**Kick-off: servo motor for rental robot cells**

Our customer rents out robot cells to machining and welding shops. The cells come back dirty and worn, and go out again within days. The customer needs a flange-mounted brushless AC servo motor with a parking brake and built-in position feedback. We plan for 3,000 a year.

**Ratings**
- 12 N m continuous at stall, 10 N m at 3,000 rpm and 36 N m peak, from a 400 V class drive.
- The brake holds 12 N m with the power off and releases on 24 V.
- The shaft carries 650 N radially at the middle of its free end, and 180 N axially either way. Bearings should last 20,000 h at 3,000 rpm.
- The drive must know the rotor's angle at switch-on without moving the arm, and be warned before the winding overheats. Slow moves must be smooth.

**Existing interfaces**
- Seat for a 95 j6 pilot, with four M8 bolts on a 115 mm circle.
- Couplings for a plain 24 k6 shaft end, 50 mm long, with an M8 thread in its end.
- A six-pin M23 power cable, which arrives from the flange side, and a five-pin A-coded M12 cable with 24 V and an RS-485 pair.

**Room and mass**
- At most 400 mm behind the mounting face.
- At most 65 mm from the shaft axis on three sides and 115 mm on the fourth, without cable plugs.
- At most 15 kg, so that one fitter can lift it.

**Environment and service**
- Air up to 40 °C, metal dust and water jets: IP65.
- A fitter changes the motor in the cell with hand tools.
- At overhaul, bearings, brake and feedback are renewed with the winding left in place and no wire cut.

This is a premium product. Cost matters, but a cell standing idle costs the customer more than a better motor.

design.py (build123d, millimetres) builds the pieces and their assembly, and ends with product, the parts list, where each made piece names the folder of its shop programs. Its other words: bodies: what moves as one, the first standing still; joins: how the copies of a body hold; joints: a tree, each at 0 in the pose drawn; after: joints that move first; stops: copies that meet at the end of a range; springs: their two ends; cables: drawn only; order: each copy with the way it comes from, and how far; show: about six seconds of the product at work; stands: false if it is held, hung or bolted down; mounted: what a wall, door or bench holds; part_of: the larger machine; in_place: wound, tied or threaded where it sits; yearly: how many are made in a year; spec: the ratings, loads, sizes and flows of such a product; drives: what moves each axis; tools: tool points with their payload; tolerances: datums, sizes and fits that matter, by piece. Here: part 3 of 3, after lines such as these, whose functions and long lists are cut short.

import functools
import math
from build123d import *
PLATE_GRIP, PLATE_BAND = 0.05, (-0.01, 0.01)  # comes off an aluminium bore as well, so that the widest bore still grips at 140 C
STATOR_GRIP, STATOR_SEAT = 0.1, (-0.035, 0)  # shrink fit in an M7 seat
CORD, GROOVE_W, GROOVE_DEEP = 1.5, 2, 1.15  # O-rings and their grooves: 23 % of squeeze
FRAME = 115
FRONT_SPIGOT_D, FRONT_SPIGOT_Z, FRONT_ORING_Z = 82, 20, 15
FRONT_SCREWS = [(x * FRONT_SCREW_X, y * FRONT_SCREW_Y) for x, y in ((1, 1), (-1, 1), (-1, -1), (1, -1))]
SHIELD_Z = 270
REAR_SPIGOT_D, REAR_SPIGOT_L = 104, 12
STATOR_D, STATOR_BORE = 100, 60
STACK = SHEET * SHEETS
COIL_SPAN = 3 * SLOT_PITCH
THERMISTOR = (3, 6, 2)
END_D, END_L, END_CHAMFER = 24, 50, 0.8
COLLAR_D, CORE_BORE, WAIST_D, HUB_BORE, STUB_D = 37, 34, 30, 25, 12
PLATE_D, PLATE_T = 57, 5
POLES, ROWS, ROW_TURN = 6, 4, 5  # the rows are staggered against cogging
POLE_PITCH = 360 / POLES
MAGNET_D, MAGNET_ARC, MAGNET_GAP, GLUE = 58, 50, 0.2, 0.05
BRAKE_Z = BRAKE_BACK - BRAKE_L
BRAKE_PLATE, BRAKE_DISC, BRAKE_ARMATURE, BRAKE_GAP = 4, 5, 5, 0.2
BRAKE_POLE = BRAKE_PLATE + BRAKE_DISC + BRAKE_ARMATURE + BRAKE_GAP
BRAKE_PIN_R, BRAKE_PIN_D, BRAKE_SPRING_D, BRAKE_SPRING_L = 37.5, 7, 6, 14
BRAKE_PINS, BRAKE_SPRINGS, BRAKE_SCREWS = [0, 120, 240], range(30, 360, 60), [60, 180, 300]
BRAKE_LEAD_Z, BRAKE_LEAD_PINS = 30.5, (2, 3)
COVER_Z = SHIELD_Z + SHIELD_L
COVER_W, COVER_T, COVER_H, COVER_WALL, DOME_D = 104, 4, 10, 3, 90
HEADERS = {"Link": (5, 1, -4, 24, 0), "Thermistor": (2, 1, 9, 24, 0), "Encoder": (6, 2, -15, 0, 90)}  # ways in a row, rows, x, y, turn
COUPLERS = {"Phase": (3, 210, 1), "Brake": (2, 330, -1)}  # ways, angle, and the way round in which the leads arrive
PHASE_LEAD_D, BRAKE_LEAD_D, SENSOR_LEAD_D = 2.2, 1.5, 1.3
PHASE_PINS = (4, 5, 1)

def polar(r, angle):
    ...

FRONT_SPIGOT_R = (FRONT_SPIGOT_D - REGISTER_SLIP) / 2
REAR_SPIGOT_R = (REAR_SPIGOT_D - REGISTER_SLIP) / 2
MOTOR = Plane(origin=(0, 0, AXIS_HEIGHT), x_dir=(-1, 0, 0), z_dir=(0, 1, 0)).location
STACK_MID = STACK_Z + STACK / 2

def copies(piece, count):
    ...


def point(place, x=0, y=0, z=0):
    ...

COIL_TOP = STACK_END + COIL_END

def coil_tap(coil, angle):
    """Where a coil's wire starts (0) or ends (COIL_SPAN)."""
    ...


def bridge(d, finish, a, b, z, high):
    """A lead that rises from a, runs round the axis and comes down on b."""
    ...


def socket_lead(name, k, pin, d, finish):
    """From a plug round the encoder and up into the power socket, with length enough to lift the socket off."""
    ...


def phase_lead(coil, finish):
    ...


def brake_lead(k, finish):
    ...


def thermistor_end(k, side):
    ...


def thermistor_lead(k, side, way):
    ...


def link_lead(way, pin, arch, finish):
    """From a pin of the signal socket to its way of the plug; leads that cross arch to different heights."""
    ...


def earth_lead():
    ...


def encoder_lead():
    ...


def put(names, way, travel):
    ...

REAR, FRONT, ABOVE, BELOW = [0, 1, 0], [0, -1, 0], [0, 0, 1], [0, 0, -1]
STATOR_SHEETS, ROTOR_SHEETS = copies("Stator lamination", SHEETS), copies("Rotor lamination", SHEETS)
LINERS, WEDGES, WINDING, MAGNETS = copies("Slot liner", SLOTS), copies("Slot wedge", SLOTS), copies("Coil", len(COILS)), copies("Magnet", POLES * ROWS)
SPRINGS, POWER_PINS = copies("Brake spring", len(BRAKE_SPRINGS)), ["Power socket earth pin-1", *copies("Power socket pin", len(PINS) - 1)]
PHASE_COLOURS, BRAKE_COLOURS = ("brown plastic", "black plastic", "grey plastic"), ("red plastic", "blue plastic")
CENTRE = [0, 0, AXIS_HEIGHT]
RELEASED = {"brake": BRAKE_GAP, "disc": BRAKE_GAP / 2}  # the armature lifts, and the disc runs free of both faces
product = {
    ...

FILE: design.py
    "joints": [
        {"name": "shaft", "type": "hinge", "on": "frame", "moves": "rotor", "at": CENTRE, "axis": FRONT, "after": RELEASED},
        {"name": "brake", "type": "slide", "on": "frame", "moves": "armature", "at": point(MOTOR, z=BRAKE_Z + BRAKE_POLE), "axis": REAR, "range": [0, BRAKE_GAP]},
        {"name": "disc", "type": "slide", "on": "rotor", "moves": "disc", "at": point(MOTOR, z=BRAKE_Z + BRAKE_PLATE), "axis": REAR, "range": [0, BRAKE_GAP], "after": {"brake": BRAKE_GAP}},
    ],
    "stops": [{"joint": "brake", "at": 0, "between": ["Brake armature-1", "Brake disc-1"]}, {"joint": "brake", "at": BRAKE_GAP, "between": ["Brake armature-1", "Brake body-1"]},
              {"joint": "disc", "at": 0, "between": ["Brake disc-1", "Brake plate-1"]}, {"joint": "disc", "at": BRAKE_GAP, "between": ["Brake disc-1", "Brake armature-1"]}],
    "springs": [{"copy": name, "from": ["armature", point(MOTOR, *polar(BRAKE_PIN_R, a), BRAKE_Z + BRAKE_POLE - BRAKE_GAP)],
                 "to": ["frame", point(MOTOR, *polar(BRAKE_PIN_R, a), BRAKE_Z + BRAKE_POLE - BRAKE_GAP + BRAKE_SPRING_L)]} for name, a in zip(SPRINGS, BRAKE_SPRINGS)],
    "drives": [{"joint": "shaft", "by": ["Coil-1", "Magnet-1"], "rated": 10, "peak": 36, "speed": 18000, "brake": True}],
    "tools": [{"on": "Shaft-1", "at": point(MOTOR, z=-END_L / 2), "payload_kg": 66}],
    # Motor: 400 V three-phase from the cabinet's drive, 7.5 A at stall and 22.5 A peak; three 1.5 mm2 leads from the power socket, by the phase plug and header, to the first coil of each phase.
    # Earth: the power socket's middle pin to a lug on the rear shield; the stack is earthed by its shrink fit.
    # Brake: 24 V 0.8 A from the drive's brake output, by two pins of the power socket and the brake plug and header; the cabinet's stop circuit cuts both motor and brake.
    # Board: 24 V 0.1 A and the RS-485 pair from the drive, by the signal socket and a fuse; it makes 5 V 0.1 A for the encoder and 3.3 V for itself.
    # Signal socket: pin 1 (brown) 24 V, pin 3 (blue) ground, pins 2 (white) and 4 (black) lines A and B, pin 5 (grey) screen.
    # Encoder: twelve-core cable to the board's amplifiers and to its comparator for the reference mark. Thermistors: three in series to an analogue input of the board.
    # At full load in 40 C air the shield reaches about 100 C: board and plugs are made for 125 C, and the board reports its own temperature, so that the drive trips at 115 C.
    # The grommet grips the leads that pass the shield; the lacing that ties them to the coil ends and to each other is left out
    "cables": [
        *[phase_lead(k, finish) for k, finish in enumerate(PHASE_COLOURS)],
        *[socket_lead("Phase", k, pin, PHASE_LEAD_D, finish) for k, (pin, finish) in enumerate(zip(PHASE_PINS, PHASE_COLOURS))],
        *[brake_lead(k, finish) for k, finish in enumerate(BRAKE_COLOURS)],
        *[socket_lead("Brake", k, pin, BRAKE_LEAD_D, finish) for k, (pin, finish) in enumerate(zip(BRAKE_LEAD_PINS, BRAKE_COLOURS))],
        earth_lead(),
        *[bridge(1.4, "yellow plastic", coil_tap(k, COIL_SPAN), coil_tap(k + 3, 0), COIL_TOP, 6) for k in range(6)],  # three coils in series a phase
        *[bridge(1.4, "yellow plastic", coil_tap(k, COIL_SPAN), coil_tap(k + 1, COIL_SPAN), COIL_TOP, 9) for k in (6, 7)],  # star point
        *[bridge(SENSOR_LEAD_D, "white plastic", thermistor_end(k, 1), thermistor_end(k + 1, -1), COIL_TOP + THERMISTOR[2], 7) for k in (0, 1)],
        thermistor_lead(0, -1, 1), thermistor_lead(2, 1, 0),
        *[link_lead(way, *core) for way, core in enumerate(((1, 8, "brown plastic"), (3, 9, "blue plastic"), (0, 8, "grey plastic"), (2, 4, "white plastic"), (4, 4.5, "black plastic")))],
        encoder_lead(),
    ],
    "order": [
        {"group": "stator", "steps": [
            {"put": STATOR_SHEETS[:1]}, *[put(sheet, REAR, 2) for sheet in STATOR_SHEETS[1:]],
            # the coils are wound on a former and drawn into the lined slots, with the wedges behind them in the same stroke
            put(LINERS, REAR, STACK + 10), put(WEDGES, REAR, STACK + 10), {"put": WINDING, "in_place": "wound"}, put(copies("Thermistor", 3), REAR, 5)]},
        {"group": "core", "steps": [{"put": ROTOR_SHEETS[:1]}, *[put(sheet, REAR, 2) for sheet in ROTOR_SHEETS[1:]]]},

        {"group": "flange", "steps": [
            {"put": ["Front flange-1"]}, put(["Front bearing outer ring-1", "Front bearing inner ring-1"], REAR, 25), put("Bearing clamp ring-1", REAR, 10), put(copies("Clamp screw", 4), REAR, 20),
            put("Dowel-1", REAR, 30), put("Flange O-ring-1", REAR, 25)]},
        {"group": "rotor", "steps": [
            {"put": ["Shaft-1"]}, put("Balancing plate-1", REAR, 245), put(copies("Core key", 2), ABOVE, 20), put("@core", REAR, 240), put("Balancing plate-2", REAR, 120),
            # the magnets are glued between the ribs unmagnetised; the rotor is magnetised and balanced once its band has cured
            *[put(magnet, [-polar(1, a)[0], 0, polar(1, a)[1]], 10) for magnet, a in zip(MAGNETS, [POLE_PITCH * pole + ROW_TURN * row + MAGNET_ARC / 2 for row in range(ROWS) for pole in range(POLES)])],
            {"put": ["Rotor band-1"], "in_place": "wound"}, put("Key-1", ABOVE, 10), put("Brake hub-1", REAR, 80), put("Hub circlip-1", REAR, 60),
            put(["Rear bearing outer ring-1", "Rear bearing inner ring-1"], REAR, 40),
            put("@flange", FRONT, 85), put("Shaft circlip-1", FRONT, 65), put("Shaft seal-1", FRONT, 65)]},
        # the brake is dowelled and screwed to the shield on the bench; it comes with its disc centred and held by the springs
        {"group": "shield", "steps": [
            {"put": ["Rear shield-1"]}, put("Wave spring-1", FRONT, 30), put("Rear bearing O-ring-1", FRONT, 20), put(["Dowel-2", "Dowel-3"], FRONT, 25), put("Shield gasket-1", FRONT, 25),
            put(["Brake body-1", "Brake plate-1", "Brake disc-1", "Brake armature-1", "Brake coil-1", *SPRINGS], FRONT, 15), put(copies("Brake screw", 3), REAR, 95),
            # the halves close round the leads when the shield is 20 short of home, after their headers and the thermistors' plug have passed the open notch
            put("Lead grommet-1", ABOVE, 25), put("Lead grommet-2", ABOVE, 15)]},
        {"group": "board", "steps": [{"put": ["Feedback board-1"]}, put([f"{name} header-1" for name in HEADERS], REAR, 5)]},
        {"group": "signal socket", "steps": [{"put": ["Signal socket shell-1", "Signal socket insert-1"]}, put("Signal socket O-ring-1", BELOW, 15)]},  # over a sleeve on the thread
        {"put": ["Ribbed housing-1"]},
        put("Stator pin-1", BELOW, 10),
        put("@stator", REAR, 240),
        put("@rotor", FRONT, 300),
        *[{"put": [screw], "path": [[0, 17, 0], [-math.copysign(12, x), 0, 0]]} for screw, (x, y) in zip(copies("Flange screw", 4), FRONT_SCREWS)],
        put("@shield", REAR, 85),  # the shaft is turned until the hub's teeth enter the disc
        put(copies("Shield screw", 4), REAR, 85),
        put([f"{name} header-1" for name in COUPLERS], REAR, 80),
        put(copies("Header screw", 2), REAR, 85),
        put("Earth lug-1", REAR, 70),
        put("Lock washer-1", REAR, 70),
        put("Earth screw-1", REAR, 80),
        put("Power socket O-ring-1", ABOVE, 10),
        put("Power socket foot-1", ABOVE, 10),
        put(copies("Socket screw", 4), ABOVE, 20),
        put(["Power socket shell-1", "Power socket lining-1", "Power socket insert-1", *POWER_PINS], ABOVE, 15),  # wired on the bench; its lug and plugs pass the hole
        put([f"{name} plug-1" for name in COUPLERS], REAR, 60),
        put(["Encoder body-1", "Encoder shaft-1", "Encoder tether-1"], REAR, 62),
        put("Encoder screw-1", REAR, 60),
        put(copies("Tether screw", 2), REAR, 68),
        put(copies("Spacer", 3), REAR, 85),
        put("@board", REAR, 30),
        put(copies("Board screw", 3), REAR, 32),
        put("@signal socket", ABOVE, 20),
        put([f"{name} plug-1" for name in HEADERS], REAR, 25),
        {"group": "cover", "steps": [{"put": ["Rear cover-1"]}, put("Cover O-ring-1", FRONT, 10)]},
        put("@cover", REAR, 15),
        put(copies("Cover screw", 4), REAR, 20),
        put("Rating label-1", ABOVE, 10),
        put("Hot-surface sign-1", ABOVE, 10),
    ],
    "show": [{"move": RELEASED, "seconds": 0.4}, {"move": {"shaft": 1080}, "seconds": 2.4}, {"move": {"shaft": 990}, "seconds": 0.7}, {"move": {"shaft": 900}, "seconds": 0.7},
             {"move": {"shaft": 0}, "seconds": 1.6}, {"move": {"brake": 0, "disc": 0}, "seconds": 0.4}],
    "tolerances": {
        "Ribbed housing": {"features": [{"at": [0, 0, STACK_MID], "d": STATOR_D, "size": list(STATOR_SEAT)}, {"at": [0, 0, FRONT_ORING_Z], "d": FRONT_SPIGOT_D, "size": "H7"},
                                        {"at": [0, 0, SHIELD_Z - REAR_SPIGOT_L / 2], "d": REAR_SPIGOT_D, "size": "H7"}]},
        "Front flange": {"features": [{"at": [FRONT_SPIGOT_R, 0, z], "size": "js6"} for z in (FRONT_ORING_Z - GROOVE_W, FRONT_ORING_Z + GROOVE_W)]},
        "Rear shield": {"features": [{"at": [REAR_SPIGOT_R, 0, -REAR_SPIGOT_L / 2], "size": "js6"}]},
        "Balancing plate": {"features": [{"at": [0, 0, PLATE_T / 2], "d": CORE_BORE - PLATE_GRIP, "size": list(PLATE_BAND)}]},
    },
    "stands": False,
    "mounted": ["Front flange-1"],
    "part_of": "robot or machine tool",
    "spec": {
        "size": [FRAME, END_L + COVER_Z + COVER_H, 160],
        "grams": 13400,
        "volts": 400, "watts": 3100, "ip": 65,
        "mates": [["Front flange-1", "PCD 115"], ["Shaft-1", "M8"]],
        "loads": [{"on": "Shaft-1", "newtons": 650, "way": [0, 0, -1], "at": point(MOTOR, z=-END_L / 2)}, {"on": "Shaft-1", "newtons": 180, "way": REAR, "at": point(MOTOR, z=-END_L)},
                  {"joint": "shaft", "newton_metres": 36}],
    },
}
